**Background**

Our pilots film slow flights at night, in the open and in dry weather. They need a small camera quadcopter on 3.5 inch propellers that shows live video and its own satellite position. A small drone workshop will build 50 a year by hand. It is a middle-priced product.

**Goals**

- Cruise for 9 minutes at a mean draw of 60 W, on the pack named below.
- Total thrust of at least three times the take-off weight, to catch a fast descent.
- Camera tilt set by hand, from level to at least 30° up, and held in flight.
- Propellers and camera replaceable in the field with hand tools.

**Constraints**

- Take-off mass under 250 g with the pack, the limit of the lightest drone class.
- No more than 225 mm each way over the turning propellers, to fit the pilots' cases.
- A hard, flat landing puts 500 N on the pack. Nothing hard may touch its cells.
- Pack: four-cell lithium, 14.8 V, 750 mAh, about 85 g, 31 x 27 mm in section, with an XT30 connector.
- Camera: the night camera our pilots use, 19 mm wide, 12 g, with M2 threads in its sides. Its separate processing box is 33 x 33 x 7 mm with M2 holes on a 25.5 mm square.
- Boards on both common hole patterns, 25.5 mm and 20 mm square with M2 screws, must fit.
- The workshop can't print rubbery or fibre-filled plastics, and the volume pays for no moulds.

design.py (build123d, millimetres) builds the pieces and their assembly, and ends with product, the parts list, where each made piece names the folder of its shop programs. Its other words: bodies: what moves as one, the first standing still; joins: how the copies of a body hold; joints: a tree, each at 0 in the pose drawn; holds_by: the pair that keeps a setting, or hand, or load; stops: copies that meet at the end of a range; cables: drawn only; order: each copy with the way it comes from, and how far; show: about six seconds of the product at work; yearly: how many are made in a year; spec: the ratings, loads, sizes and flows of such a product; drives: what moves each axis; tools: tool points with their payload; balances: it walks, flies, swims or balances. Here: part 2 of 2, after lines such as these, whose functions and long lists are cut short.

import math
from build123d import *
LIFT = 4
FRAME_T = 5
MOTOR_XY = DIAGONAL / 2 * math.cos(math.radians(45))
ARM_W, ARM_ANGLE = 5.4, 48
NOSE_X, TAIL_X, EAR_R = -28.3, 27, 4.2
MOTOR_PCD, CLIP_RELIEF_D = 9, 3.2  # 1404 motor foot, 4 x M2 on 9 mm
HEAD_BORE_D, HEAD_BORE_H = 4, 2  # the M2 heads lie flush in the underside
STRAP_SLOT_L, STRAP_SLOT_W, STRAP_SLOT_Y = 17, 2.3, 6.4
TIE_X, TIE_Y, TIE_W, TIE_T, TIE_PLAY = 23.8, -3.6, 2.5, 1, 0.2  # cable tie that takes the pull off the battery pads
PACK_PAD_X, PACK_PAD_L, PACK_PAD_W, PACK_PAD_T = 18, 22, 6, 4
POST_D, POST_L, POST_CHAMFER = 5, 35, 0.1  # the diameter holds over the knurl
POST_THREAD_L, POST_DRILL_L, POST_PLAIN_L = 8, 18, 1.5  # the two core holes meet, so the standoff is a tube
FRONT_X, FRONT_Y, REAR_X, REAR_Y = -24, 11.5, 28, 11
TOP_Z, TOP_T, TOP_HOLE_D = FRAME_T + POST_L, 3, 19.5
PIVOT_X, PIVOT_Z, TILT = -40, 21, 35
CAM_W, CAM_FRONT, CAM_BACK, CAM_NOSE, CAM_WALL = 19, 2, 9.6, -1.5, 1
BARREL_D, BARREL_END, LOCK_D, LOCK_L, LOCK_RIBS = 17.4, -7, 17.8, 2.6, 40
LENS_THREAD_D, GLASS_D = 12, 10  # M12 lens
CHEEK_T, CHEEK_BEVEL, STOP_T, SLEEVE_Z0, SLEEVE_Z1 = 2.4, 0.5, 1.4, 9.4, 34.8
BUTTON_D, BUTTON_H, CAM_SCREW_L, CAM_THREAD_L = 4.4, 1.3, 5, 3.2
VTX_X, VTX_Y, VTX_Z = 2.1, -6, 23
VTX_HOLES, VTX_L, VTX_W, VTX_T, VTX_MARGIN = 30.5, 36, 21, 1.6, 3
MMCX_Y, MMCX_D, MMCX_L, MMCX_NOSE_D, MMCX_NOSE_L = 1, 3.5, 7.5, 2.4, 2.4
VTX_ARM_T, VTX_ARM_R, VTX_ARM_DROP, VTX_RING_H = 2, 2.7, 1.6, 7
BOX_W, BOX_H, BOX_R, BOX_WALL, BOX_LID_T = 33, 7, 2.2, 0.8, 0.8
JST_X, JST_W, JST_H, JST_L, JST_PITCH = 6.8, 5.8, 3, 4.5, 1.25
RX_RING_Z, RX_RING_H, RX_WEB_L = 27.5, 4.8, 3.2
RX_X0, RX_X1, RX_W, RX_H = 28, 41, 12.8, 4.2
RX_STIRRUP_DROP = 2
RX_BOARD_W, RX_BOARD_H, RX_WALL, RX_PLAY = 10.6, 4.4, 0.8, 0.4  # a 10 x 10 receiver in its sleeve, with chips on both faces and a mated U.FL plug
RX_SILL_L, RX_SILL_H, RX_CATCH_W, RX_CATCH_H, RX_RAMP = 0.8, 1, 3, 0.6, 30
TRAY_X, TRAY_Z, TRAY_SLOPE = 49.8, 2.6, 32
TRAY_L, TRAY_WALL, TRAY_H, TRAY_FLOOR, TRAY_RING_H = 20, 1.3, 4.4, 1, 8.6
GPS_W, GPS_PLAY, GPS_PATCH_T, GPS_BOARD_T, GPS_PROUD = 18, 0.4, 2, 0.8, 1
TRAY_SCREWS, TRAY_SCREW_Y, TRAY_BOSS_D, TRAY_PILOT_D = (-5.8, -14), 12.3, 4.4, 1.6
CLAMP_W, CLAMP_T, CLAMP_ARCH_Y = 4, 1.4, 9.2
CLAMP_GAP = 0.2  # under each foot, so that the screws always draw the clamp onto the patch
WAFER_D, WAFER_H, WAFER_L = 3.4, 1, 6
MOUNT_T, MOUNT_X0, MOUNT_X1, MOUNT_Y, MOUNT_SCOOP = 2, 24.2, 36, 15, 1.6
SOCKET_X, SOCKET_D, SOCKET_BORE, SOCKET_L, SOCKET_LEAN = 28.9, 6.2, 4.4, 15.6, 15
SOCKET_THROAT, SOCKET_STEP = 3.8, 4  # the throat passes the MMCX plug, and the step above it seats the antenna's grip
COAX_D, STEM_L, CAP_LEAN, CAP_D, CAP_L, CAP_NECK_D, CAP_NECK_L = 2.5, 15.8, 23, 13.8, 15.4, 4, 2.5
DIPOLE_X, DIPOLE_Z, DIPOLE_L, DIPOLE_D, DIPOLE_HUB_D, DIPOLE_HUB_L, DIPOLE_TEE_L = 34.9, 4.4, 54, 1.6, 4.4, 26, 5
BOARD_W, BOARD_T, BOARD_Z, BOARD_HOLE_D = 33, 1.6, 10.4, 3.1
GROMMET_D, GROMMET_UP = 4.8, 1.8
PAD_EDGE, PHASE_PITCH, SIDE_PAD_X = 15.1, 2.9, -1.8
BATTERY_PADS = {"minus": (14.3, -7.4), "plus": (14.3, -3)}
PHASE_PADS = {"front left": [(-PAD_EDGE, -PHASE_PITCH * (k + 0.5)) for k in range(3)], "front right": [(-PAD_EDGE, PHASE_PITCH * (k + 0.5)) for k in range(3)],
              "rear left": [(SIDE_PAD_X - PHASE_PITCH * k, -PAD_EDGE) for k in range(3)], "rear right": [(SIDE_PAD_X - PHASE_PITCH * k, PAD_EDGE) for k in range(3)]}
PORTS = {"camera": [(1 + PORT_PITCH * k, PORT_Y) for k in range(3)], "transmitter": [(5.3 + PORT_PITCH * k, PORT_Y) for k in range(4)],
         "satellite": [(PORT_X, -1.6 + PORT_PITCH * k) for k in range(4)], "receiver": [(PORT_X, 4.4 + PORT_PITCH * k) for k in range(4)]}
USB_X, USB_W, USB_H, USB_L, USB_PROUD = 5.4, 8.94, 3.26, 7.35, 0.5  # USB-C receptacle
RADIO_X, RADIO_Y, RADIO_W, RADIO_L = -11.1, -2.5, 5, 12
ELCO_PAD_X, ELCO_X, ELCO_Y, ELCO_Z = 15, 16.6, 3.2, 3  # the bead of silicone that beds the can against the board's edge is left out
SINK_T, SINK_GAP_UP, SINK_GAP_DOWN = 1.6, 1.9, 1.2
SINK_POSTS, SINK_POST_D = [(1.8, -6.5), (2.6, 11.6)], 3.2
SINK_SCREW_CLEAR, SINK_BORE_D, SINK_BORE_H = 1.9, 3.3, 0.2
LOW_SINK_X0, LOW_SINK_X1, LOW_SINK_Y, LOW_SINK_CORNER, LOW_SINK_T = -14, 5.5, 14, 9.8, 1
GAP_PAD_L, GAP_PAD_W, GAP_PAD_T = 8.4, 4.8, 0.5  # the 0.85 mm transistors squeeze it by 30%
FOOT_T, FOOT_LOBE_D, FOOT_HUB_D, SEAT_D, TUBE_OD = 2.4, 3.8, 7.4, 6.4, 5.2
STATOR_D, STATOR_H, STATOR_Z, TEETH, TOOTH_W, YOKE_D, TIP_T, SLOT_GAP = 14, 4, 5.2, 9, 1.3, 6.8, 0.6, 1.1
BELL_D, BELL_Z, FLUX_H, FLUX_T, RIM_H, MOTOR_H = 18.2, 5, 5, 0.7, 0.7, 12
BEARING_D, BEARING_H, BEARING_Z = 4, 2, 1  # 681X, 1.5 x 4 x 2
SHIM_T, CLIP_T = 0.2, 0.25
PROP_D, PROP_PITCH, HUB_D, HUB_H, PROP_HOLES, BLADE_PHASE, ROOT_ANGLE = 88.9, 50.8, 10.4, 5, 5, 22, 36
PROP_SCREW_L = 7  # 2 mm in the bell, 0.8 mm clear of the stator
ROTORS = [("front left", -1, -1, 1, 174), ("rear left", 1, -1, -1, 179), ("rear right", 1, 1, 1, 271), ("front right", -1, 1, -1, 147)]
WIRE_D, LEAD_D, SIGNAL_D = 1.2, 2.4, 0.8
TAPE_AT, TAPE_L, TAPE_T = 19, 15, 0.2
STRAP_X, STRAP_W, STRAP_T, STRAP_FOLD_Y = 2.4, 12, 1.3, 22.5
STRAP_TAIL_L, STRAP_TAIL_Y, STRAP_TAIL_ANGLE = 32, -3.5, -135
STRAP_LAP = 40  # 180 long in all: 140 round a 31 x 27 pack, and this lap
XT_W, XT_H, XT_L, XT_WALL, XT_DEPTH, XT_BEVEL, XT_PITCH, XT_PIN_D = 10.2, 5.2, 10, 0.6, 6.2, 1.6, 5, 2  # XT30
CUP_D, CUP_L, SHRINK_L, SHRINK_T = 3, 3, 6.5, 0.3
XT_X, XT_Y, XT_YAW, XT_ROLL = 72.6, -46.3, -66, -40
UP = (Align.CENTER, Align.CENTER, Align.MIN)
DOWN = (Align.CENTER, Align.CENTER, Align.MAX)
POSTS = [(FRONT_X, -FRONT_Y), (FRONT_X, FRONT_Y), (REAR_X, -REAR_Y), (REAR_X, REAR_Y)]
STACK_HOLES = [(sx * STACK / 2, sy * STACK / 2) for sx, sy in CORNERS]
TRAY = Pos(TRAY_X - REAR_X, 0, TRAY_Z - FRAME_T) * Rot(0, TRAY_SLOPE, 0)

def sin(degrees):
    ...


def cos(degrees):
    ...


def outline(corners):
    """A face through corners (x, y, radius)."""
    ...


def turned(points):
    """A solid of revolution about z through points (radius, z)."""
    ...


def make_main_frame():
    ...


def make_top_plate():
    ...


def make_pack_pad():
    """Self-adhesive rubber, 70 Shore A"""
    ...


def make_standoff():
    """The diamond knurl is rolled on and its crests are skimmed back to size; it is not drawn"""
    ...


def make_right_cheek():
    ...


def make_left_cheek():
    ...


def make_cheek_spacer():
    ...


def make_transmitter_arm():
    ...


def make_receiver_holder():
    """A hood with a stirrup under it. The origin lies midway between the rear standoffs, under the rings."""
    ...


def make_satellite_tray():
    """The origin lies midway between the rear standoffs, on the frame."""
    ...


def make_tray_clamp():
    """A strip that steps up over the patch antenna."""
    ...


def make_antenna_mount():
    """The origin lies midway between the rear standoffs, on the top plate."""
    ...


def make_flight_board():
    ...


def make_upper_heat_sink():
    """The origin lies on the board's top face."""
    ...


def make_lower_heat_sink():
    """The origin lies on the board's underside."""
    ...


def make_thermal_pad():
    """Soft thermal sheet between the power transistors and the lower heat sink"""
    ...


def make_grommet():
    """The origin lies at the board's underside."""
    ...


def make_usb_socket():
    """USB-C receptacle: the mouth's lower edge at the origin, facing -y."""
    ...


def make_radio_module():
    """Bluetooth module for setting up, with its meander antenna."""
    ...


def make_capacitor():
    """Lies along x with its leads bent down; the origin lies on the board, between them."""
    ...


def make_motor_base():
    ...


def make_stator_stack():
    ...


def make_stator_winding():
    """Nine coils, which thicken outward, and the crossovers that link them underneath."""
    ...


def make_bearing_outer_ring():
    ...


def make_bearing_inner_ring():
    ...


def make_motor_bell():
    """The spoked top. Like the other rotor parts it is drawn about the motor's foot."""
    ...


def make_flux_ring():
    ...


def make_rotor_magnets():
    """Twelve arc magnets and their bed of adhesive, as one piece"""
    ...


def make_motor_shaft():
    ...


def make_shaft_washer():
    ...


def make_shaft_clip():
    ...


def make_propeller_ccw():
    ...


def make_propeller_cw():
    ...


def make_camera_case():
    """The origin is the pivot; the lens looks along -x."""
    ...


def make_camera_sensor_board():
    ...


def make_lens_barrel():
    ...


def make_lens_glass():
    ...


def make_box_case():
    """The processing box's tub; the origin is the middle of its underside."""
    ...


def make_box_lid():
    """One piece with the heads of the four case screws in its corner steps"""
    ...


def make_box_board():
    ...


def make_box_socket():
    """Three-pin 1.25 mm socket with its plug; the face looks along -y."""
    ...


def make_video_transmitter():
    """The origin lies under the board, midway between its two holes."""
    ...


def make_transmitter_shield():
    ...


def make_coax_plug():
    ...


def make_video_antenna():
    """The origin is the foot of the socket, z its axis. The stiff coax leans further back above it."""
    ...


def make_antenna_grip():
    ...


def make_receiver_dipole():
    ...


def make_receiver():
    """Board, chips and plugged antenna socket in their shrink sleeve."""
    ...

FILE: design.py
def make_satellite_receiver():
    """Board, shield and socket under the patch; the origin is the board's top."""
    with BuildPart() as module:
        Box(GPS_W, GPS_W, GPS_BOARD_T, align=DOWN)
        depth = TRAY_H - TRAY_FLOOR + GPS_PROUD - GPS_PATCH_T
        with Locations((2, 0, 0)):
            Box(13, 16, depth, align=DOWN)
        with Locations((2 - GPS_W / 2, -2, 0)):
            Box(4, 8, depth, align=DOWN)
    return module.part


def make_satellite_patch():
    with BuildPart() as patch:
        with BuildSketch():
            RectangleRounded(GPS_W, GPS_W, 1.8)
        extrude(amount=GPS_PATCH_T - 0.1)
        chamfer(patch.edges().group_by(Axis.Z)[-1], 0.3)
    return patch.part


def make_patch_element():
    """The silver radiator and its feed pin."""
    with BuildPart() as element:
        with BuildSketch():
            Rectangle(GPS_W - 3.6, GPS_W - 3.6)
            with Locations((GPS_W / 2 - 1.8, 0), (0, GPS_W / 2 - 1.8)):
                Rectangle(0.4, 0.4, mode=Mode.SUBTRACT)
        extrude(amount=0.1)
        with Locations((0.4, 0, 0.1)):
            Cone(1.3, 0.6, 0.5, align=UP)
    return element.part


# ---------------------------------------------------------------- strap, tape, plug, fasteners (bought)

def make_battery_strap():
    t = STRAP_T / 2
    half = [(STRAP_SLOT_Y, FRAME_T + t), (STRAP_SLOT_Y, -t), (STRAP_FOLD_Y, -t), (STRAP_FOLD_Y, t - LIFT)]
    with BuildPart() as strap:
        with BuildSketch(Plane.YZ):
            for way, mode in ((1, Mode.ADD), (-1, Mode.SUBTRACT)):
                d = way * t
                side = [(y + d, z + d * up, r) for (y, z), up, r in zip(half, (1, 1, 1, -1), (1.2, 0, 1.8, 1.8) if way > 0 else (0, 1.2, 0.5, 0.5))]
                add(outline(side + [(-y, z, r) for y, z, r in reversed(side)]), mode=mode)
        extrude(amount=STRAP_W / 2, both=True)
        with Locations((0, 0, STRAP_T - LIFT)):
            Box(STRAP_W, STRAP_LAP, STRAP_T, align=UP)
        with BuildSketch(Plane.XY.offset(-LIFT)):
            with Locations(Pos(0, STRAP_TAIL_Y) * Rot(0, 0, STRAP_TAIL_ANGLE) * Pos(STRAP_TAIL_L / 2, 0)):
                SlotOverall(STRAP_TAIL_L, STRAP_W - 1)
        extrude(amount=STRAP_T)
    return strap.part


def make_wire_wrap():
    """Tape round an arm and its three wires, along x."""
    def section(more):
        w, top = ARM_W / 2 + more, FRAME_T + WIRE_D + 0.05 + more
        side = [(w, -more, more), (w, FRAME_T + more, more), (1.5 * WIRE_D + 0.2 + more / 2, top, 0.5 + more)]
        return outline(side + [(-y, z, r) for y, z, r in reversed(side)])

    with BuildPart() as tape:
        with BuildSketch(Plane.YZ):
            add(section(TAPE_T))
            add(section(0), mode=Mode.SUBTRACT)
        extrude(amount=TAPE_L)
    return tape.part


def make_battery_plug():
    """XT30 shell: the mouth lies at the origin and looks along +x."""
    def section(less):
        w, h, b = XT_W / 2 - less, XT_H / 2 - less, XT_BEVEL - less / 2
        return outline([(w, -h, 0.3), (w, h, 0.3), (b - w, h, 0.5), (-w, h - b, 0.5), (-w, b - h, 0.5), (b - w, -h, 0.5)])

    with BuildPart() as shell:
        with BuildSketch(Plane.YZ):
            add(section(0))
        extrude(amount=-XT_L)
        with BuildSketch(Plane.YZ):
            add(section(XT_WALL))
        extrude(amount=-XT_DEPTH, mode=Mode.SUBTRACT)
        with BuildSketch(Plane.YZ.offset(1 - XT_L)):  # finger groove
            Rectangle(2 * XT_W, 2 * XT_H)
            add(section(0.4), mode=Mode.SUBTRACT)
        extrude(amount=1.4, mode=Mode.SUBTRACT)
        with BuildSketch(Plane.YZ):
            with GridLocations(XT_PITCH, 0, 2, 1):
                Circle(XT_PIN_D / 2)
        extrude(amount=-XT_L, mode=Mode.SUBTRACT)
    return shell.part


def make_plug_pin():
    r = XT_PIN_D / 2
    with BuildPart() as pin:
        add(turned([(0, -1), (r - 0.4, -1), (r, -1.5), (r, -XT_L), (CUP_D / 2, -XT_L), (CUP_D / 2, -XT_L - CUP_L), (0, -XT_L - CUP_L)]), rotation=(0, 90, 0))
        with Locations((-2, 0, 0)):
            Box(4, 0.25, 3, mode=Mode.SUBTRACT)
            Box(4, 3, 0.25, mode=Mode.SUBTRACT)
    return pin.part


def make_shrink_sleeve():
    """Over a solder cup and the end of its lead; drawn about the plug's mouth, like the pin."""
    inside = [(CUP_D / 2 - 0.01, -XT_L), (CUP_D / 2 - 0.01, -XT_L - CUP_L), (LEAD_D / 2, -XT_L - CUP_L - 1.5), (LEAD_D / 2, -XT_L - SHRINK_L)]
    with BuildPart() as sleeve:
        add(turned(inside + [(r + SHRINK_T, z) for r, z in reversed(inside)]), rotation=(0, 90, 0))
    return sleeve.part


def make_lead_tie():
    """Drawn tight over both battery leads and through the frame; the origin lies on the frame's underside."""
    low, high = TIE_T + TIE_PLAY, FRAME_T + LEAD_D
    with BuildPart() as tie:
        for grow, mode in ((TIE_T, Mode.ADD), (0, Mode.SUBTRACT)):
            with BuildSketch(Plane.YZ):
                w = LEAD_D + grow
                add(outline([(-w, low - grow, grow), (w, low - grow, grow), (w, high + grow, LEAD_D / 2 + grow), (-w, high + grow, LEAD_D / 2 + grow)]))
            extrude(amount=TIE_W / 2, both=True, mode=mode)
        with Locations((0, LEAD_D + 0.2, FRAME_T)):
            Box(4.4, 4, 3.6, align=(Align.CENTER, Align.MIN, Align.MIN))  # ratchet head
    return tie.part


CAP_HEAD = {1.6: (3, 1.6, 1.5), 2: (3.8, 2, 1.5), 3: (5.5, 3, 2.5)}  # ISO 4762: head diameter, height, key
M3_FLUTES, FLUTE_R, FLUTE_DEPTH = 28, 0.8, 0.05  # straight knurl round the M3 heads
NUT = {2: (4, 1.6)}  # ISO 4032: across flats, height
LOW_HEAD_D, LOW_HEAD_H, LOW_KEY, LOW_SCREW_L = 5.7, 1.65, 2, 10  # ISO 7380-1 M3: low heads over the pack's cells


def make_cap_screw(d, length, flutes=0):
    head_d, head_h, key = CAP_HEAD[d]
    with BuildPart() as screw:
        add(turned([(0, -length), (0.38 * d, -length), (d / 2, 0.12 * d - length), (d / 2, 0), (head_d / 2, 0), (head_d / 2, 0.9 * head_h), (head_d / 2 - 0.08 * d, head_h), (0, head_h)]))
        with BuildSketch(Plane.XY.offset(head_h)):
            RegularPolygon(key / 2, 6, major_radius=False)
        extrude(amount=-0.55 * head_h, mode=Mode.SUBTRACT)
        if flutes:
            with BuildSketch():
                with PolarLocations(head_d / 2 + FLUTE_R - FLUTE_DEPTH, flutes):
                    Circle(FLUTE_R)
            extrude(amount=0.75 * head_h, mode=Mode.SUBTRACT)
    return screw.part


def make_nut(d):
    flats, high = NUT[d]
    with BuildPart() as nut:
        with BuildSketch():
            RegularPolygon(flats / 2, 6, major_radius=False)
        extrude(amount=high)
        add(turned([(d / 2, 0), (flats / 2, 0), (flats / 2 + 0.4, 0.3), (flats / 2 + 0.4, high - 0.3), (flats / 2, high), (d / 2, high)]), mode=Mode.INTERSECT)
    return nut.part


def make_camera_screw():
    with BuildPart() as screw:
        Cylinder(BUTTON_D / 2, BUTTON_H, align=UP)
        fillet(screw.edges().group_by(Axis.Z)[-1], 1)
        Cylinder(1, CAM_SCREW_L, align=DOWN)
        with BuildSketch(Plane.XY.offset(BUTTON_H)):
            RegularPolygon(0.75, 6, major_radius=False)
        extrude(amount=-1, mode=Mode.SUBTRACT)
    return screw.part


def make_lower_standoff_screw():
    with BuildPart() as screw:
        Cylinder(LOW_HEAD_D / 2, LOW_HEAD_H, align=UP)
        fillet(screw.edges().group_by(Axis.Z)[-1], 1.2)
        Cylinder(1.5, LOW_SCREW_L, align=DOWN)
        with BuildSketch(Plane.XY.offset(LOW_HEAD_H)):
            RegularPolygon(LOW_KEY / 2, 6, major_radius=False)
        extrude(amount=-1, mode=Mode.SUBTRACT)
    return screw.part


def make_clamp_screw():
    with BuildPart() as screw:
        add(turned([(0, -WAFER_L), (0.5, -WAFER_L), (1, 1 - WAFER_L), (1, 0), (WAFER_D / 2, 0), (WAFER_D / 2, WAFER_H - 0.3), (WAFER_D / 2 - 0.3, WAFER_H), (0, WAFER_H)]))
        with Locations((0, 0, WAFER_H)):
            for turn in (0, 90):
                Box(2, 0.5, 0.8, rotation=(0, 0, turn), align=DOWN, mode=Mode.SUBTRACT)
    return screw.part


# ---------------------------------------------------------------- places

def at(x, y, z):
    """A place on the airframe."""
    return Pos(x, y, z + LIFT)


FLIP = Rot(180, 0, 0)
BOARD_TOP, BOX_Z, ROOF = BOARD_Z + BOARD_T, TOP_Z - BOX_H, TOP_Z + TOP_T
RX_FACE_X, RX_Z = RX_X0 + RX_SILL_L + RX_PLAY / 2, RX_RING_Z - RX_STIRRUP_DROP + RX_WALL + RX_BOARD_H / 2
FEET = [at(sx * MOTOR_XY, sy * MOTOR_XY, FRAME_T) for _, sx, sy, _, _ in ROTORS]
BELLS = [foot * Rot(0, 0, rotor[4]) for foot, rotor in zip(FEET, ROTORS)]
ARMS = [at(sx * MOTOR_XY, sy * MOTOR_XY, 0) * Rot(0, 0, math.degrees(math.atan2(-sy * sin(ARM_ANGLE), -sx * cos(ARM_ANGLE)))) for _, sx, sy, _, _ in ROTORS]
BEARING_SEATS = [Pos(0, 0, BEARING_Z), Pos(0, 0, STATOR_Z + STATOR_H - BEARING_H)]
BRIDGES = [*[Pos(LOW_SINK_X0 + GAP_PAD_W / 2, s * 1.5 * PHASE_PITCH) * Rot(0, 0, 90) for s in (-1, 1)], *[Pos(SIDE_PAD_X - PHASE_PITCH, s * (LOW_SINK_Y - GAP_PAD_W / 2)) for s in (-1, 1)]]
PIVOT = at(PIVOT_X, 0, PIVOT_Z)
SLOPE = at(REAR_X, 0, FRAME_T) * TRAY
GPS = SLOPE * Pos(-TRAY_WALL - GPS_W / 2, 0, GPS_PROUD - GPS_PATCH_T)
VTX = at(VTX_X, VTX_Y, VTX_Z)
MMCX = at(VTX_X + VTX_L / 2, MMCX_Y, VTX_Z + VTX_T)
SOCKET = at(SOCKET_X, 0, ROOF + MOUNT_T) * Rot(0, SOCKET_LEAN, 0)
PLUG = Pos(XT_X, XT_Y, -XT_W / 2 * sin(XT_ROLL) + XT_H / 2 * cos(XT_ROLL) - 0.1) * Rot(0, 0, XT_YAW) * Rot(XT_ROLL, 0, 0)

if __name__ == "__main__":
    m3x10, m2x5, m2x6, m2x7, m2x14, m2x16, m16x6 = (make_cap_screw(*size) for size in ((3, 10, M3_FLUTES), (2, 5), (2, 6), (2, PROP_SCREW_L), (2, 14), (2, 16), (1.6, 6)))
    nut, standoff, spacer, grommet, clamp, wrap = make_nut(2), make_standoff(), make_cheek_spacer(), make_grommet(), make_tray_clamp(), make_wire_wrap()
    base, stack, winding, outer, inner = make_motor_base(), make_stator_stack(), make_stator_winding(), make_bearing_outer_ring(), make_bearing_inner_ring()
    bell, flux, magnets, shaft, shim, clip = make_motor_bell(), make_flux_ring(), make_rotor_magnets(), make_motor_shaft(), make_shaft_washer(), make_shaft_clip()
    ccw, cw, camera_screw, clamp_screw, jst, pin = make_propeller_ccw(), make_propeller_cw(), make_camera_screw(), make_clamp_screw(), make_box_socket(), make_plug_pin()
    gap_pad, pack_pad, shrink, low_screw = make_thermal_pad(), make_pack_pad(), make_shrink_sleeve(), make_lower_standoff_screw()
    assembly = Compound(children=[
        at(0, 0, 0) * make_main_frame(),  # Main frame-1
        at(0, 0, TOP_Z) * make_top_plate(),  # Top plate-1
        *[at(x, y, FRAME_T) * standoff for x, y in POSTS],  # Standoff
        *[at(x, y, 0) * FLIP * low_screw for x, y in POSTS],  # Lower standoff screw, thread lock
        *[at(x, y, ROOF + (MOUNT_T if x == REAR_X else 0)) * m3x10 for x, y in POSTS],  # Standoff screw, thread lock
        at(STRAP_X, 0, 0) * make_battery_strap(),  # Battery strap-1
        *[at(s * PACK_PAD_X, 0, -PACK_PAD_T) * pack_pad for s in (-1, 1)],  # Pack pad
        *[foot * base for foot in FEET],  # Motor base
        *[foot * Pos(0, 0, STATOR_Z) * stack for foot in FEET],  # Motor stator
        *[foot * Pos(0, 0, STATOR_Z) * winding for foot in FEET],  # Motor winding
        *[foot * seat * outer for foot in FEET for seat in BEARING_SEATS],  # Bearing outer ring
        *[foot * seat * inner for foot in FEET for seat in BEARING_SEATS],  # Bearing inner ring
        *[place * bell for place in BELLS],  # Motor bell
        *[place * flux for place in BELLS],  # Motor flux ring
        *[place * magnets for place in BELLS],  # Motor rotor magnets
        *[place * shaft for place in BELLS],  # Motor shaft
        *[place * Pos(0, 0, BEARING_Z) * shim for place in BELLS],  # Shaft washer
        *[place * Pos(0, 0, BEARING_Z - SHIM_T) * clip for place in BELLS],  # Shaft clip
        *[foot * Rot(0, 0, 90 * k) * Pos(MOTOR_PCD / 2, 0, HEAD_BORE_H - FRAME_T) * FLIP * m2x5 for foot in FEET for k in range(4)],  # Motor screw, thread lock
        *[place * Pos(0, 0, MOTOR_H) * ccw for place in BELLS[::2]],  # Propeller CCW
        *[place * Pos(0, 0, MOTOR_H) * cw for place in BELLS[1::2]],  # Propeller CW
        *[place * Pos(s * PROP_HOLES / 2, 0, MOTOR_H + HUB_H) * m2x7 for place in BELLS for s in (-1, 1)],  # Propeller screw, nylon patch
        *[arm * Pos(TAPE_AT, 0, 0) * wrap for arm in ARMS],  # Wire wrap
        *[at(x, y, HEAD_BORE_H) * FLIP * m2x16 for x, y in STACK_HOLES],  # Stack screw
        *[at(x, y, z) * nut for z in (FRAME_T, BOARD_TOP + GROMMET_UP) for x, y in STACK_HOLES],  # Stack nut, thread lock
        *[at(x, y, BOARD_Z) * grommet for x, y in STACK_HOLES],  # Grommet
        at(0, 0, BOARD_Z) * make_flight_board(),  # Flight board-1
        at(USB_X, -BOARD_W / 2 - USB_PROUD, BOARD_TOP) * make_usb_socket(),  # USB socket-1
        at(RADIO_X, RADIO_Y, BOARD_TOP) * make_radio_module(),  # Bluetooth module-1
        at(ELCO_PAD_X, ELCO_Y, BOARD_TOP) * make_capacitor(),  # Capacitor-1
        at(0, 0, BOARD_TOP) * make_upper_heat_sink(),  # Upper heat sink-1
        at(0, 0, BOARD_Z) * make_lower_heat_sink(),  # Lower heat sink-1
        *[at(0, 0, BOARD_Z - SINK_GAP_DOWN) * place * gap_pad for place in BRIDGES],  # Thermal pad
        *[at(x, y, BOARD_Z - SINK_GAP_DOWN - LOW_SINK_T + SINK_BORE_H) * FLIP * m16x6 for x, y in SINK_POSTS],  # Heat sink screw, thread lock
        PLUG * make_battery_plug(),  # Battery plug-1
        *[PLUG * Pos(0, s * XT_PITCH / 2, 0) * pin for s in (-1, 1)],  # Plug pin
        PLUG * Pos(0, -XT_PITCH / 2, 0) * shrink,  # Minus sleeve-1
        PLUG * Pos(0, XT_PITCH / 2, 0) * shrink,  # Plus sleeve-1
        at(TIE_X, TIE_Y, 0) * make_lead_tie(),  # Lead tie-1
        at(REAR_X, 0, FRAME_T) * make_satellite_tray(),  # Satellite tray-1
        GPS * make_satellite_receiver(),  # Satellite receiver-1
        GPS * make_satellite_patch(),  # Satellite patch-1
        GPS * Pos(0, 0, GPS_PATCH_T - 0.1) * make_patch_element(),  # Patch element-1
        *[SLOPE * Pos(x, 0, 0) * clamp for x in TRAY_SCREWS],  # Tray clamp
        *[SLOPE * Pos(x, s * TRAY_SCREW_Y, CLAMP_GAP + CLAMP_T) * clamp_screw for x in TRAY_SCREWS for s in (-1, 1)],  # Clamp screw
        *[at(x, y, FRAME_T) * spacer for x, y in POSTS[:2]],  # Cheek spacer
        at(FRONT_X, -FRONT_Y, PIVOT_Z) * make_left_cheek(),  # Left cheek-1
        at(FRONT_X, FRONT_Y, PIVOT_Z) * make_right_cheek(),  # Right cheek-1
        PIVOT * make_camera_case(),  # Camera-1
        PIVOT * make_camera_sensor_board(),  # Camera sensor board-1
        PIVOT * make_lens_barrel(),  # Lens barrel-1
        PIVOT * make_lens_glass(),  # Lens glass-1
        *[PIVOT * Pos(0, s * (CAM_W / 2 + CHEEK_T), 0) * Rot(-s * 90, 0, 0) * camera_screw for s in (-1, 1)],  # Camera screw
        at(REAR_X, -REAR_Y, VTX_Z) * make_transmitter_arm(),  # Transmitter arm-1
        VTX * make_video_transmitter(),  # Video transmitter-1
        VTX * Pos(0, VTX_W / 2 - VTX_MARGIN, VTX_T) * make_transmitter_shield(),  # Transmitter shield-1
        MMCX * make_coax_plug(),  # Coax plug-1
        *[VTX * Pos(s * VTX_HOLES / 2, 0, -VTX_ARM_T) * FLIP * m2x6 for s in (-1, 1)],  # Transmitter screw
        *[VTX * Pos(s * VTX_HOLES / 2, 0, VTX_T) * nut for s in (-1, 1)],  # Transmitter nut, thread lock
        at(REAR_X, 0, RX_RING_Z) * make_receiver_holder(),  # Receiver holder-1
        at(RX_FACE_X + RX_BOARD_W / 2, 0, RX_Z) * make_receiver(),  # Receiver-1
        at(0, 0, BOX_Z) * make_box_case(),  # Processing box-1
        at(0, 0, TOP_Z - BOX_LID_T) * make_box_lid(),  # Box lid-1
        at(0, 0, BOX_Z + JST_H) * make_box_board(),  # Box board-1
        *[at(JST_X, s * BOX_W / 2, BOX_Z) * Rot(0, 0, 90 + 90 * s) * jst for s in (-1, 1)],  # Box socket
        *[at(x, y, BOX_Z) * FLIP * m2x14 for x, y in STACK_HOLES],  # Box screw
        *[at(x, y, ROOF) * nut for x, y in STACK_HOLES],  # Box nut, thread lock
        at(REAR_X, 0, ROOF) * make_antenna_mount(),  # Antenna mount-1
        SOCKET * Pos(0, 0, SOCKET_STEP) * make_antenna_grip(),  # Antenna grip-1
        SOCKET * make_video_antenna(),  # Video antenna-1
        at(DIPOLE_X, 0, ROOF + DIPOLE_Z) * make_receiver_dipole(),  # Receiver dipole-1
    ])


# ---------------------------------------------------------------- wiring

WIRE_COLOURS = {"black": "#161618", "red": "#c8202a", "yellow": "#e8cf1c", "white": "#e6e6e6"}


def cable(d, colour, points, last="frame"):
    """A cable through points of the airframe; its last point may ride on another body."""
    spots = [Vector(p) + Vector(0, 0, LIFT) for p in points]
    ways = [((spots[min(k + 1, len(spots) - 1)] - p).normalized() if k < len(spots) - 1 else Vector()) + ((p - spots[k - 1]).normalized() if k else Vector()) for k, p in enumerate(spots)]
    through = [["frame", list(p), list(way.normalized())] for p, way in zip(spots, ways)]
    through[-1][0] = last
    return {"d": d, "finish": WIRE_COLOURS[colour] + " plastic", "through": through}


def local(place, x, y, z):
    """A point of a placed piece, in the airframe's heights."""
    return tuple((place * Pos(x, y, z)).position - Vector(0, 0, LIFT))


def motor_wires():
    low, wires = FRAME_T + WIRE_D / 2 + 0.02, []
    for (name, sx, sy, _, _), arm in zip(ROTORS, ARMS):
        for k, (x, y) in enumerate(PHASE_PADS[name]):
            if sx < 0:  # round the front standoff, to the board's front edge
                lane = (1 - k) * WIRE_D * sy
                start = [(x, y, BOARD_TOP + 0.7), (x - 2.4 + 0.15 * k, y + (1.8 + 0.3 * k) * sy, BOARD_TOP + 0.1), (-19.2 + 0.5 * k, y + 5 * sy, 9.2 - 0.3 * k),
                         (-19.6 + k * WIRE_D, sy * (13.2 + 1.8 * k), low + 0.4), (-22 + 0.8 * k, sy * (18.2 + 1.2 * k), low + 0.1)]
            else:  # along the waist and under the USB plug, from the board's side edge
                lane = (k - 1) * WIRE_D * sy
                start = [(x, y, BOARD_TOP + 0.9), (x + 1.2, y + 3.1 * sy, BOARD_TOP - 0.2), (x + 5, sy * (19.6 + 0.5 * k), 8.4),
                         (10, sy * (18 + k * WIRE_D), low + 0.5), (17, sy * (18.8 + k * WIRE_D), low + 0.1), (23 - 0.6 * k, sy * (21.6 + k * WIRE_D), low + 0.1)]
            along = [local(arm, x, lane, z) for x, z in ((TAPE_AT + TAPE_L + 1, low), (TAPE_AT - 1, low), (11, low + 0.4), (6.6, FRAME_T + FOOT_T + 0.8), (4.4, FRAME_T + STATOR_Z - 1.3))]
            wires.append(cable(WIRE_D, "black", start + along))
    return wires


def battery_lead():
    """Soldered in from under the board, tied down at the tail, then under the tray and the rear bar."""
    wires = []
    for colour, (x, y), s in (("black", BATTERY_PADS["minus"], -1), ("red", BATTERY_PADS["plus"], 1)):
        lane, r = TIE_Y + s * LEAD_D / 2, LEAD_D / 2
        route = [(x, y, BOARD_Z - r), (TIE_X - 2.4, lane, FRAME_T + r + 0.2), (TAIL_X, lane, FRAME_T + r + 0.1), (30.5, lane - 0.3, 5.2),
                 (36, lane - 1.8, 1.4), (44 + s, lane - 6.5, -2.4), (53 + s, lane - 12, -2.6), (60.8 + 1.2 * s, lane - 18, -1.4 - 0.4 * s)]
        wires.append(cable(LEAD_D, colour, route + [local(PLUG, -XT_L - back, s * XT_PITCH / 2, 0) for back in (SHRINK_L + 0.5, CUP_L + 1.5, CUP_L)]))
    return wires


def harness(colours, pads, way, ends, last="frame"):
    """Thin wires side by side: way holds points (x, y, z) with the step from one wire to the next."""
    mid = (len(colours) - 1) / 2
    return [cable(SIGNAL_D, colour, [pads[k], *[tuple(Vector(p) + Vector(step) * (k - mid)) for p, step in way], ends[k]], last) for k, colour in enumerate(colours)]


def port(name):
    return [(x, y, BOARD_TOP + 0.2) for x, y in PORTS[name]]


def box_pins(side):
    return [(JST_X + JST_PITCH * k, side * (BOX_W / 2 - 0.2), BOX_Z + JST_H / 2) for k in (-1, 0, 1)]


ALONG_X, ALONG_Y = (0.85, 0, 0), (0, 0.85, 0)
VIDEO_COLOURS, SERIAL_COLOURS = ("red", "black", "yellow"), ("red", "black", "white", "yellow")
WIRING = [
    *motor_wires(),
    *battery_lead(),
    *harness(VIDEO_COLOURS, box_pins(-1), [((JST_X - 1.4, -19.2, 33.4), (0.9, -0.4, -0.3)), ((-0.5, -19.2, 31), (0, -0.85, 0)), ((-9, -18, 31.9), (0, -0.85, 0)), ((-16, -16.6, 31.6), (-0.4, -0.75, 0)),
                                           ((-18.8, -11, 33.6), (-0.85, 0, 0)), ((-18.8, -4.5, 32.4), (-0.85, 0, 0)), ((-18.8, -0.8, 27), (-0.6, -0.6, 0)),
                                           ((-22.5, 0, 22.4), (0, -0.85, 0))],
             [(PIVOT_X + CAM_BACK, -JST_PITCH * k, PIVOT_Z + 5) for k in (-1, 0, 1)], "camera"),
    *harness(VIDEO_COLOURS, port("camera"), [((2.4, 17.6, 16), ALONG_X), ((4.5, 20.4, 25), ALONG_X), ((JST_X - 0.4, 20, 32), ALONG_X)], box_pins(1)),
    *harness(SERIAL_COLOURS, port("transmitter"), [((7, 16, 16.5), ALONG_X), ((7, 13.6, 20), ALONG_X)], [(x, VTX_Y + VTX_W - VTX_MARGIN - 1, VTX_Z - 0.1) for x, _ in PORTS["transmitter"]]),
    *harness(SERIAL_COLOURS, port("receiver"), [((12.5, 7.6, 17), ALONG_Y), ((18.4, 11.5, 20.6), (-0.6, 0.6, 0)), ((21.8, 12.4, 27), (0, 0.85, 0)), ((22, 7.6, 32.6), (0.6, 0.6, 0)), ((23.5, 2.8, 31), ALONG_Y)],
             [(RX_FACE_X, 2.4 + 0.9 * (k - 1.5), RX_Z) for k in range(4)]),
    *harness(("red", "black", "white", "white"), port("satellite"), [((12.6, -0.6, 17.5), ALONG_Y), ((21, -2.6, 20.6), ALONG_Y), ((28.5, -3, 19), ALONG_Y), ((29.8, -3, 14), ALONG_Y)],
             [local(GPS, -GPS_W / 2, k - 3.9, -1.5) for k in range(4)]),
    cable(COAX_D, "black", [local(SOCKET, 0, 0, 0), local(SOCKET, 0, 0, -2), (29.2, 0.2, 39.2), (33.4, 0.5, 35.8), (40, 1, 34.6), (45.2, 1.3, 32.4), (47, 1.4, 27.8), (44.6, 1.3, 23.6), (39.5, 1.2, 22.4), (33, 1, 23.6), local(MMCX, MMCX_L, 0, 0)]),
    cable(1.1, "black", [(RX_FACE_X, -3, RX_Z), (22.5, -3.4, 31.5), (22.5, -3.8, 37), (29, -3.8, 38.6), (34.6, -2.8, 39.8), (DIPOLE_X + 0.6, -1, ROOF + DIPOLE_Z - DIPOLE_HUB_D / 2)]),
]


# ---------------------------------------------------------------- product

def copies(name, *numbers):
    return [f"{name}-{n}" for n in numbers]


def upto(name, count, first=1):
    return copies(name, *range(first, count + 1))


def thread(d, pitch, start, end, male=False):
    return {"male": male, "d": d, "pitch": pitch, "from": list(start), "to": list(end)}


def bought(name, material, finish, grams, **more):
    return {"bought": name, "material": material, "finish": finish, "grams": grams, **more}


def stator_parts(n):
    return [f"{name}-{n}" for name in ("Motor base", "Motor stator", "Motor winding")] + copies("Bearing outer ring", 2 * n - 1, 2 * n)


def rotor_parts(n):
    return [f"{name}-{n}" for name in ("Motor bell", "Motor flux ring", "Motor rotor magnets", "Motor shaft", "Shaft washer", "Shaft clip")] + copies("Bearing inner ring", 2 * n - 1, 2 * n)


def put(what, way=None, travel=20, **more):
    return {"put": what if isinstance(what, list) else [what], **({"from": list(way), "travel": travel} if way else {}), **more}


def group(name, way, travel, *steps):
    return [{"group": name, "steps": list(steps)}, put("@" + name, way, travel)]


ABOVE, BELOW, LEFT, RIGHT, BEHIND = (0, 0, 1), (0, 0, -1), (0, -1, 0), (0, 1, 0), (1, 0, 0)
ALONG_LEAD = (-cos(XT_YAW), -sin(XT_YAW), 0)
OFF_TRAY, OFF_SOCKET = (sin(TRAY_SLOPE), 0, cos(TRAY_SLOPE)), (sin(SOCKET_LEAN), 0, cos(SOCKET_LEAN))
PROPELLERS = ["Propeller CCW-1", "Propeller CW-1", "Propeller CCW-2", "Propeller CW-2"]

CAMERA_PARTS = ["Camera-1", "Camera sensor board-1", "Lens barrel-1", "Lens glass-1"]
MOTOR = "brushless outrunner motor 1404 3500 KV, 9 slots, 12 poles, 14.8 V, 10 A peak, sensorless (Happymodel EX1404)"
CAMERA = "analog night FPV camera, 19 mm, 5 V 0.5 W, with M12 lens"
BOX = "image processing box of the night camera, 25.5 mm pattern, 5 V 1 W"
TRANSMITTER = "5.8 GHz video transmitter 350 mW, 5 V 2 W, with MMCX connector"
SATELLITE = "GNSS module 18 x 18 with ceramic patch antenna, 5 V 0.25 W"
XT30 = "XT30U male battery plug, 30 A peak"
NYLON = {"material": "PA6-GF30", "finish": "#1b1b1d plastic"}
BLUE = {"material": "PA12", "finish": "#12a5ea plastic"}
SMOKE = "#66625d translucent plastic"
SINK = {"material": "aluminium 6061-T6", "finish": "#43307f anodised aluminium"}

product = {
    "name": "3.5 inch FPV quadcopter",
    "yearly": 50,
    "balances": True,
    "pieces": {
        "Main frame": {"folder": "main_frame", **NYLON},
        "Top plate": {"folder": "top_plate", **NYLON},
        "Standoff": {"folder": "standoff", "material": "aluminium 6061-T6", "finish": "black anodised",
                     "threads": [thread(3, 0.5, (0, 0, 0), (0, 0, POST_THREAD_L)), thread(3, 0.5, (0, 0, POST_L), (0, 0, POST_L - POST_THREAD_L))]},
        "Pack pad": {"folder": "pack_pad", "material": "rubber EPDM", "finish": "black rubber"},
        "Left cheek": {"folder": "left_cheek", **BLUE},
        "Right cheek": {"folder": "right_cheek", **BLUE},
        "Cheek spacer": {"folder": "cheek_spacer", **BLUE},
        "Transmitter arm": {"folder": "transmitter_arm", **BLUE},
        "Receiver holder": {"folder": "receiver_holder", **BLUE},
        "Satellite tray": {"folder": "satellite_tray", **BLUE},
        "Tray clamp": {"folder": "tray_clamp", **BLUE},
        "Antenna mount": {"folder": "antenna_mount", **BLUE},
        "Flight board": {"folder": "flight_board", "material": "FR4", "finish": "black plastic"},
        "Upper heat sink": {"folder": "upper_heat_sink", **SINK},
        "Lower heat sink": {"folder": "lower_heat_sink", **SINK},
        "Thermal pad": {"folder": "thermal_pad", "material": "silicone", "finish": "grey rubber"},  # ceramic-filled gap filler
        "Grommet": bought("M2 damping grommet for flight boards", "silicone", "#e8dc12 plastic", 0.1),
        "USB socket": bought("USB-C receptacle, 16 pins", "stainless steel 304", "stainless steel", 0.6),
        "Bluetooth module": bought("Bluetooth LE serial module 5 x 12, 3.3 V", "FR4", "#1d4a44 plastic", 0.2),
        "Capacitor": bought("low-ESR electrolytic capacitor 220 uF 35 V, 8 x 11.5", "aluminium 3003-H14", "black plastic", 1),
        "Motor base": bought(MOTOR, "aluminium 7075-T6", "#18181a paint", 0.7,
                             threads=[thread(2, 0.4, (x, y, 0), (x, y, FOOT_T)) for x, y in ((MOTOR_PCD / 2 * cos(a), MOTOR_PCD / 2 * sin(a)) for a in range(0, 360, 90))]),
        "Motor stator": bought(MOTOR, "electrical steel M270-35A", "#3f6b3a paint", 2.1),
        "Motor winding": bought(MOTOR, "copper", "copper", 1.6),
        "Bearing outer ring": bought(MOTOR, "bearing steel 100Cr6", "steel", 0.1),
        "Bearing inner ring": bought(MOTOR, "bearing steel 100Cr6", "steel", 0.03),
        "Motor bell": bought(MOTOR, "aluminium 7075-T6", "#38383b paint", 0.55,
                             threads=[thread(2, 0.4, (s * PROP_HOLES / 2, 0, MOTOR_H), (s * PROP_HOLES / 2, 0, BELL_Z + FLUX_H)) for s in (-1, 1)]),
        "Motor flux ring": bought(MOTOR, "mild steel S235", "#38383b paint", 1.5),
        "Motor rotor magnets": bought(MOTOR, "neodymium", "nickel", 1.4),
        "Motor shaft": bought(MOTOR, "hardened shaft steel", "steel", 0.2),
        "Shaft washer": bought(MOTOR, "brass C260", "brass", 0.003),
        "Shaft clip": bought(MOTOR, "spring steel", "blackened steel", 0.01),
        "Propeller CCW": bought("propeller 3.5 x 2 inch, three blades, T-mount, anticlockwise", "PC", SMOKE, 1.4),
        "Propeller CW": bought("propeller 3.5 x 2 inch, three blades, T-mount, clockwise", "PC", SMOKE, 1.4),
        "Camera": bought(CAMERA, "aluminium 6061-T6", "#2a2a2c paint", 6,
                         threads=[thread(2, 0.4, (0, s * CAM_W / 2, 0), (0, s * (CAM_W / 2 - CAM_THREAD_L), 0)) for s in (-1, 1)]
                         + [thread(LENS_THREAD_D, 0.5, (BARREL_END, 0, 0), (CAM_FRONT + CAM_WALL, 0, 0))]),
        "Camera sensor board": bought(CAMERA, "FR4", "black plastic", 1),
        "Lens barrel": bought(CAMERA, "aluminium 6061-T6", "#202022 paint", 4, threads=[thread(LENS_THREAD_D, 0.5, (BARREL_END, 0, 0), (1, 0, 0), True)]),
        "Lens glass": bought(CAMERA, "glass", "#20303c clear", 1.2),
        "Processing box": bought(BOX, "aluminium 6061-T6", "#2a2a2c paint", 4.5),
        "Box lid": bought(BOX, "aluminium 6061-T6", "#2a2a2c paint", 2.2),
        "Box board": bought(BOX, "FR4", "green plastic", 2.4),
        "Box socket": bought(BOX, "PA6", "white plastic", 0.1),
        "Video transmitter": bought(TRANSMITTER, "FR4", "#4a4234 plastic", 3.2),
        "Transmitter shield": bought(TRANSMITTER, "nickel silver", "nickel", 1.3),
        "Coax plug": bought("MMCX plug, as fitted to the video antenna's lead", "brass C360", "gold", 0.4),
        "Antenna grip": bought("EPDM tube 2.5 x 4.7, 9 long", "rubber EPDM", "black rubber", 0.13),
        "Video antenna": bought("5.8 GHz circular lollipop antenna on semi-rigid coax", "PC", "#111113 plastic", 3),
        "Receiver": bought("2.4 GHz ExpressLRS receiver in shrink sleeve, 5 V 0.3 W", "FR4", "#1d3a2a plastic", 0.6),
        "Receiver dipole": bought("2.4 GHz dipole antenna", "PVC", "black plastic", 0.8),
        "Satellite receiver": bought(SATELLITE, "FR4", "#c9c9c4 plastic", 1.8),
        "Satellite patch": bought(SATELLITE, "ceramic", "#6b3d2e plastic", 2.9),
        "Patch element": bought(SATELLITE, "silver", "#bdb5ad paint", 0.1),
        "Battery plug": bought(XT30, "PA6", "#e9a915 plastic", 0.3),
        "Plug pin": bought(XT30, "brass C360", "gold", 0.35),
        "Minus sleeve": bought("heat-shrink tube 4 mm", "polyolefin", "#161618 plastic", 0.03),
        "Plus sleeve": bought("heat-shrink tube 4 mm, red", "polyolefin", "#c8202a plastic", 0.03),
        "Lead tie": bought("cable tie 2.5 mm", "PA6", "#161618 plastic", 0.12, flexible=True),
        "Battery strap": bought("back-to-back hook-and-loop battery strap 12 x 180", "fabric", "black fabric", 1.5, flexible=True),
        "Wire wrap": bought("PVC insulating tape 15 mm", "PVC", "#222224 plastic", 0.1, flexible=True),
        "Standoff screw, thread lock": {"bought": "ISO4762 M3x10", "finish": "stainless steel"},  # 0.2 N m: 33 MPa under a standoff's end
        "Lower standoff screw, thread lock": bought("button head socket screw M3x10, head 5.7 x 1.65", "stainless steel 304", "stainless steel", 0.8,
                                                    threads=[thread(3, 0.5, (0, 0, 0), (0, 0, -LOW_SCREW_L), True)]),  # 0.2 N m too
        "Motor screw, thread lock": {"bought": "ISO4762 M2x5", "finish": "blackened steel"},  # 0.08 N m: 27 MPa under a head
        "Propeller screw, nylon patch": bought("socket head screw M2x7 for T-mount propellers, with nylon patch", "bolt steel 23MnB4", "blackened steel", 0.3,
                                               threads=[thread(2, 0.4, (0, 0, 0), (0, 0, -PROP_SCREW_L), True)]),  # liquid thread lock would crack the polycarbonate
        "Transmitter screw": {"bought": "ISO4762 M2x6", "finish": "stainless steel"},
        "Stack screw": {"bought": "ISO4762 M2x16", "finish": "blackened steel"},
        "Box screw": {"bought": "ISO4762 M2x14", "finish": "blackened steel"},
        "Heat sink screw, thread lock": {"bought": "ISO4762 M1.6x6", "finish": "blackened steel"},
        "Stack nut, thread lock": {"bought": "ISO4032 M2", "finish": "blackened steel"},
        "Box nut, thread lock": {"bought": "ISO4032 M2", "finish": "blackened steel"},
        "Transmitter nut, thread lock": {"bought": "ISO4032 M2", "finish": "stainless steel"},
        "Camera screw": bought("wide button head socket screw M2x5 with nylon patch", "bolt steel 23MnB4", "blackened steel", 0.25, threads=[thread(2, 0.4, (0, 0, 0), (0, 0, -CAM_SCREW_L), True)]),
        "Clamp screw": bought("wafer head self-tapping screw 2 x 6, cross recess", "stainless steel 304", "stainless steel", 0.15, threads=[thread(2, -0.6, (0, 0, 0), (0, 0, -WAFER_L), True)]),
    },
    "bodies": {
        "frame": ["Main frame-1"],
        **{f"{rotor[0]} rotor": rotor_parts(n) + [PROPELLERS[n - 1]] + copies("Propeller screw, nylon patch", 2 * n - 1, 2 * n) for n, rotor in enumerate(ROTORS, 1)},
        "camera": CAMERA_PARTS + upto("Camera screw", 2),
    },
    "joins": [
        ["Left cheek-1", "Standoff-1", "press"], ["Right cheek-1", "Standoff-2", "press"], ["Transmitter arm-1", "Standoff-3", "press"],
        *[[holder, f"Standoff-{n}", "press"] for holder in ("Satellite tray-1", "Receiver holder-1") for n in (3, 4)],
        *[[pad, "Main frame-1", "glue"] for pad in upto("Pack pad", 2)],
        ["Receiver-1", "Receiver holder-1", "snap"], ["Receiver dipole-1", "Antenna mount-1", "press"],
        ["Antenna grip-1", "Antenna mount-1", "press"], ["Video antenna-1", "Antenna grip-1", "glue"],
        ["Coax plug-1", "Video transmitter-1", "press"],  # an MMCX plug snaps in on a spring ring
        ["Minus sleeve-1", "Plug pin-1", "press"], ["Plus sleeve-1", "Plug pin-2", "press"],  # shrunk on with hot air
        *[[f"Grommet-{n}", "Flight board-1", "snap"] for n in range(1, 5)],
        *[[part, "Flight board-1", "solder"] for part in ("USB socket-1", "Bluetooth module-1", "Capacitor-1")],
        *[[pad, "Lower heat sink-1", "glue"] for pad in upto("Thermal pad", 4)],  # they cling by their own tack until the sink squeezes them
        ["Lens glass-1", "Lens barrel-1", "glue"], ["Camera sensor board-1", "Camera-1", "glue"],
        *[[f"Wire wrap-{n}", "Main frame-1", "glue"] for n in range(1, 5)],
    ],
    "joints": [
        *[{"name": f"{name} propeller", "type": "hinge", "on": "frame", "moves": f"{name} rotor", "at": list((foot * Pos(0, 0, STATOR_Z)).position), "axis": [0, 0, hand]}
          for (name, _, _, hand, _), foot in zip(ROTORS, FEET)],
        {"name": "camera tilt", "type": "hinge", "on": "frame", "moves": "camera", "at": list(PIVOT.position), "axis": [0, 1, 0], "range": [0, TILT], "holds_by": ["Camera screw-1", "Left cheek-1"]},
    ],
    "stops": [{"joint": "camera tilt", "at": angle, "between": ["Camera-1", "Right cheek-1"]} for angle in (0, TILT)],
    # 3500 rpm/V gives 2.7 mN m/A: 6 A lasting, 7 A peak, where the controller holds it; 36,000 rpm under load
    "drives": [{"joint": f"{rotor[0]} propeller", "by": [f"Motor stator-{n}", f"Motor rotor magnets-{n}"], "rated": 0.016, "peak": 0.019, "speed": 36000 * 6} for n, rotor in enumerate(ROTORS, 1)],
    "tools": [{"on": "Main frame-1", "at": [0, 0, LIFT], "payload_kg": 0.085}],  # no tool: the 4S 750 mAh flight pack, which the pilot straps under the frame
    # Rails
    #   VBAT  14.8 V (16.8 V full), 4 A mean, 28 A at full throttle and while speeding up, held there by the motor controllers: flight pack, XT30 plug, 18 AWG lead, shunt; feeds the twelve half bridges and the regulators
    #   +10V  gate drive, 0.05 A, linear regulator on the flight board
    #   +5V   2 A step-down on the flight board: processing box and camera 0.3 A, transmitter 0.4 A, receiver 0.06 A, satellite module 0.05 A
    #   +3V3  0.3 A, linear regulator: processors, sensors, overlay chip, log memory, Bluetooth module
    # Loads
    #   each motor: its own controller, gate driver and three 44 A half bridges on the flight board; three 26 AWG silicone wires, 7 A at full throttle, where the controller holds it; a blocked motor is switched off; back-EMF sensing, no encoder or brake
    #   camera: three wires to the box's left socket; box: three wires from its right socket to the board's camera port and overlay chip
    #   transmitter: 5 V, ground, video and a serial line from the board; coax to the video antenna
    #   receiver and satellite module: 5 V, ground and a serial port each; thin coax from the receiver to the dipole
    #   stop: there is no switch; disarming or a lost link stops the motors, and pulling the plug isolates the pack
    "cables": WIRING,
    "order": [
        put("Main frame-1"),
        put(upto("Stack screw", 4), BELOW), put(upto("Stack nut, thread lock", 4), ABOVE),
        put(upto("Standoff", 4), ABOVE), put(upto("Lower standoff screw, thread lock", 4), BELOW),
        put(upto("Pack pad", 2), BELOW), put("Battery strap-1", in_place="threaded"),
        *[put(stator_parts(n) + rotor_parts(n), ABOVE) for n in range(1, 5)],
        put(upto("Motor screw, thread lock", 16), BELOW),
        *group("flight stack", ABOVE, 40, put("Flight board-1"), put(["USB socket-1", "Bluetooth module-1", "Capacitor-1"], ABOVE), put(upto("Grommet", 4), BELOW),
               put("Upper heat sink-1", ABOVE), *group("lower sink", BELOW, 10, put("Lower heat sink-1"), put(upto("Thermal pad", 4), ABOVE)), put(upto("Heat sink screw, thread lock", 2), BELOW)),
        put(upto("Stack nut, thread lock", 8, 5), ABOVE, 40),
        put(upto("Wire wrap", 4), in_place="wound"),
        *group("battery lead", BEHIND, 20, put(["Battery plug-1", *upto("Plug pin", 2)]), put(["Minus sleeve-1", "Plus sleeve-1"], ALONG_LEAD, 10)),  # its wires are soldered in before the stack goes on
        put("Lead tie-1", in_place="tied"),
        *group("tail", ABOVE, 45, put("Satellite tray-1"), put(["Satellite receiver-1", "Satellite patch-1", "Patch element-1"], OFF_TRAY),
               put(upto("Tray clamp", 2), OFF_TRAY), put(upto("Clamp screw", 4), OFF_TRAY)),
        put(upto("Cheek spacer", 2), ABOVE, 40),
        *group("video", ABOVE, 40, put(CAMERA_PARTS), put("Left cheek-1", LEFT), put("Right cheek-1", RIGHT), put("Camera screw-1", LEFT), put("Camera screw-2", RIGHT),
               put(["Video transmitter-1", "Transmitter shield-1"], ABOVE), put("Transmitter arm-1", BELOW), put(upto("Transmitter screw", 2), BELOW), put(upto("Transmitter nut, thread lock", 2), ABOVE)),
        *group("radio", ABOVE, 20, put("Receiver holder-1"), put("Receiver-1", BEHIND)),
        *group("roof", ABOVE, 20, put("Top plate-1"), put(["Processing box-1", "Box lid-1", "Box board-1", *upto("Box socket", 2)], BELOW), put(upto("Box screw", 4), BELOW), put(upto("Box nut, thread lock", 4), ABOVE)),
        put("Antenna mount-1", ABOVE), put(upto("Standoff screw, thread lock", 4), ABOVE),
        put("Receiver dipole-1", LEFT, 50),
        *group("antenna", OFF_SOCKET, 20, put("Video antenna-1"), put("Antenna grip-1", [-way for way in OFF_SOCKET])),
        put("Coax plug-1", path=[[3, 0, 0], [25, 0, -6]]),  # it goes down through the socket ahead of its antenna, then into the transmitter
        put(PROPELLERS, ABOVE), put(upto("Propeller screw, nylon patch", 8), ABOVE),
    ],
    "show": [
        {"move": {"camera tilt": TILT}, "seconds": 1},
        {"move": {f"{rotor[0]} propeller": 720 for rotor in ROTORS}, "seconds": 1.5},
        {"move": {"camera tilt": 10, **{f"{rotor[0]} propeller": 3600 for rotor in ROTORS}}, "seconds": 3, "steady": True},
        {"move": {"camera tilt": 0, **{f"{rotor[0]} propeller": 3960 for rotor in ROTORS}}, "seconds": 1},
    ],
    "spec": {"grams": 155, "volts": 14.8, "watts": 60, "run_hours": 0.15, "mates": [["Main frame-1", "holes 25.5"], ["Main frame-1", "holes 20"]]},
}
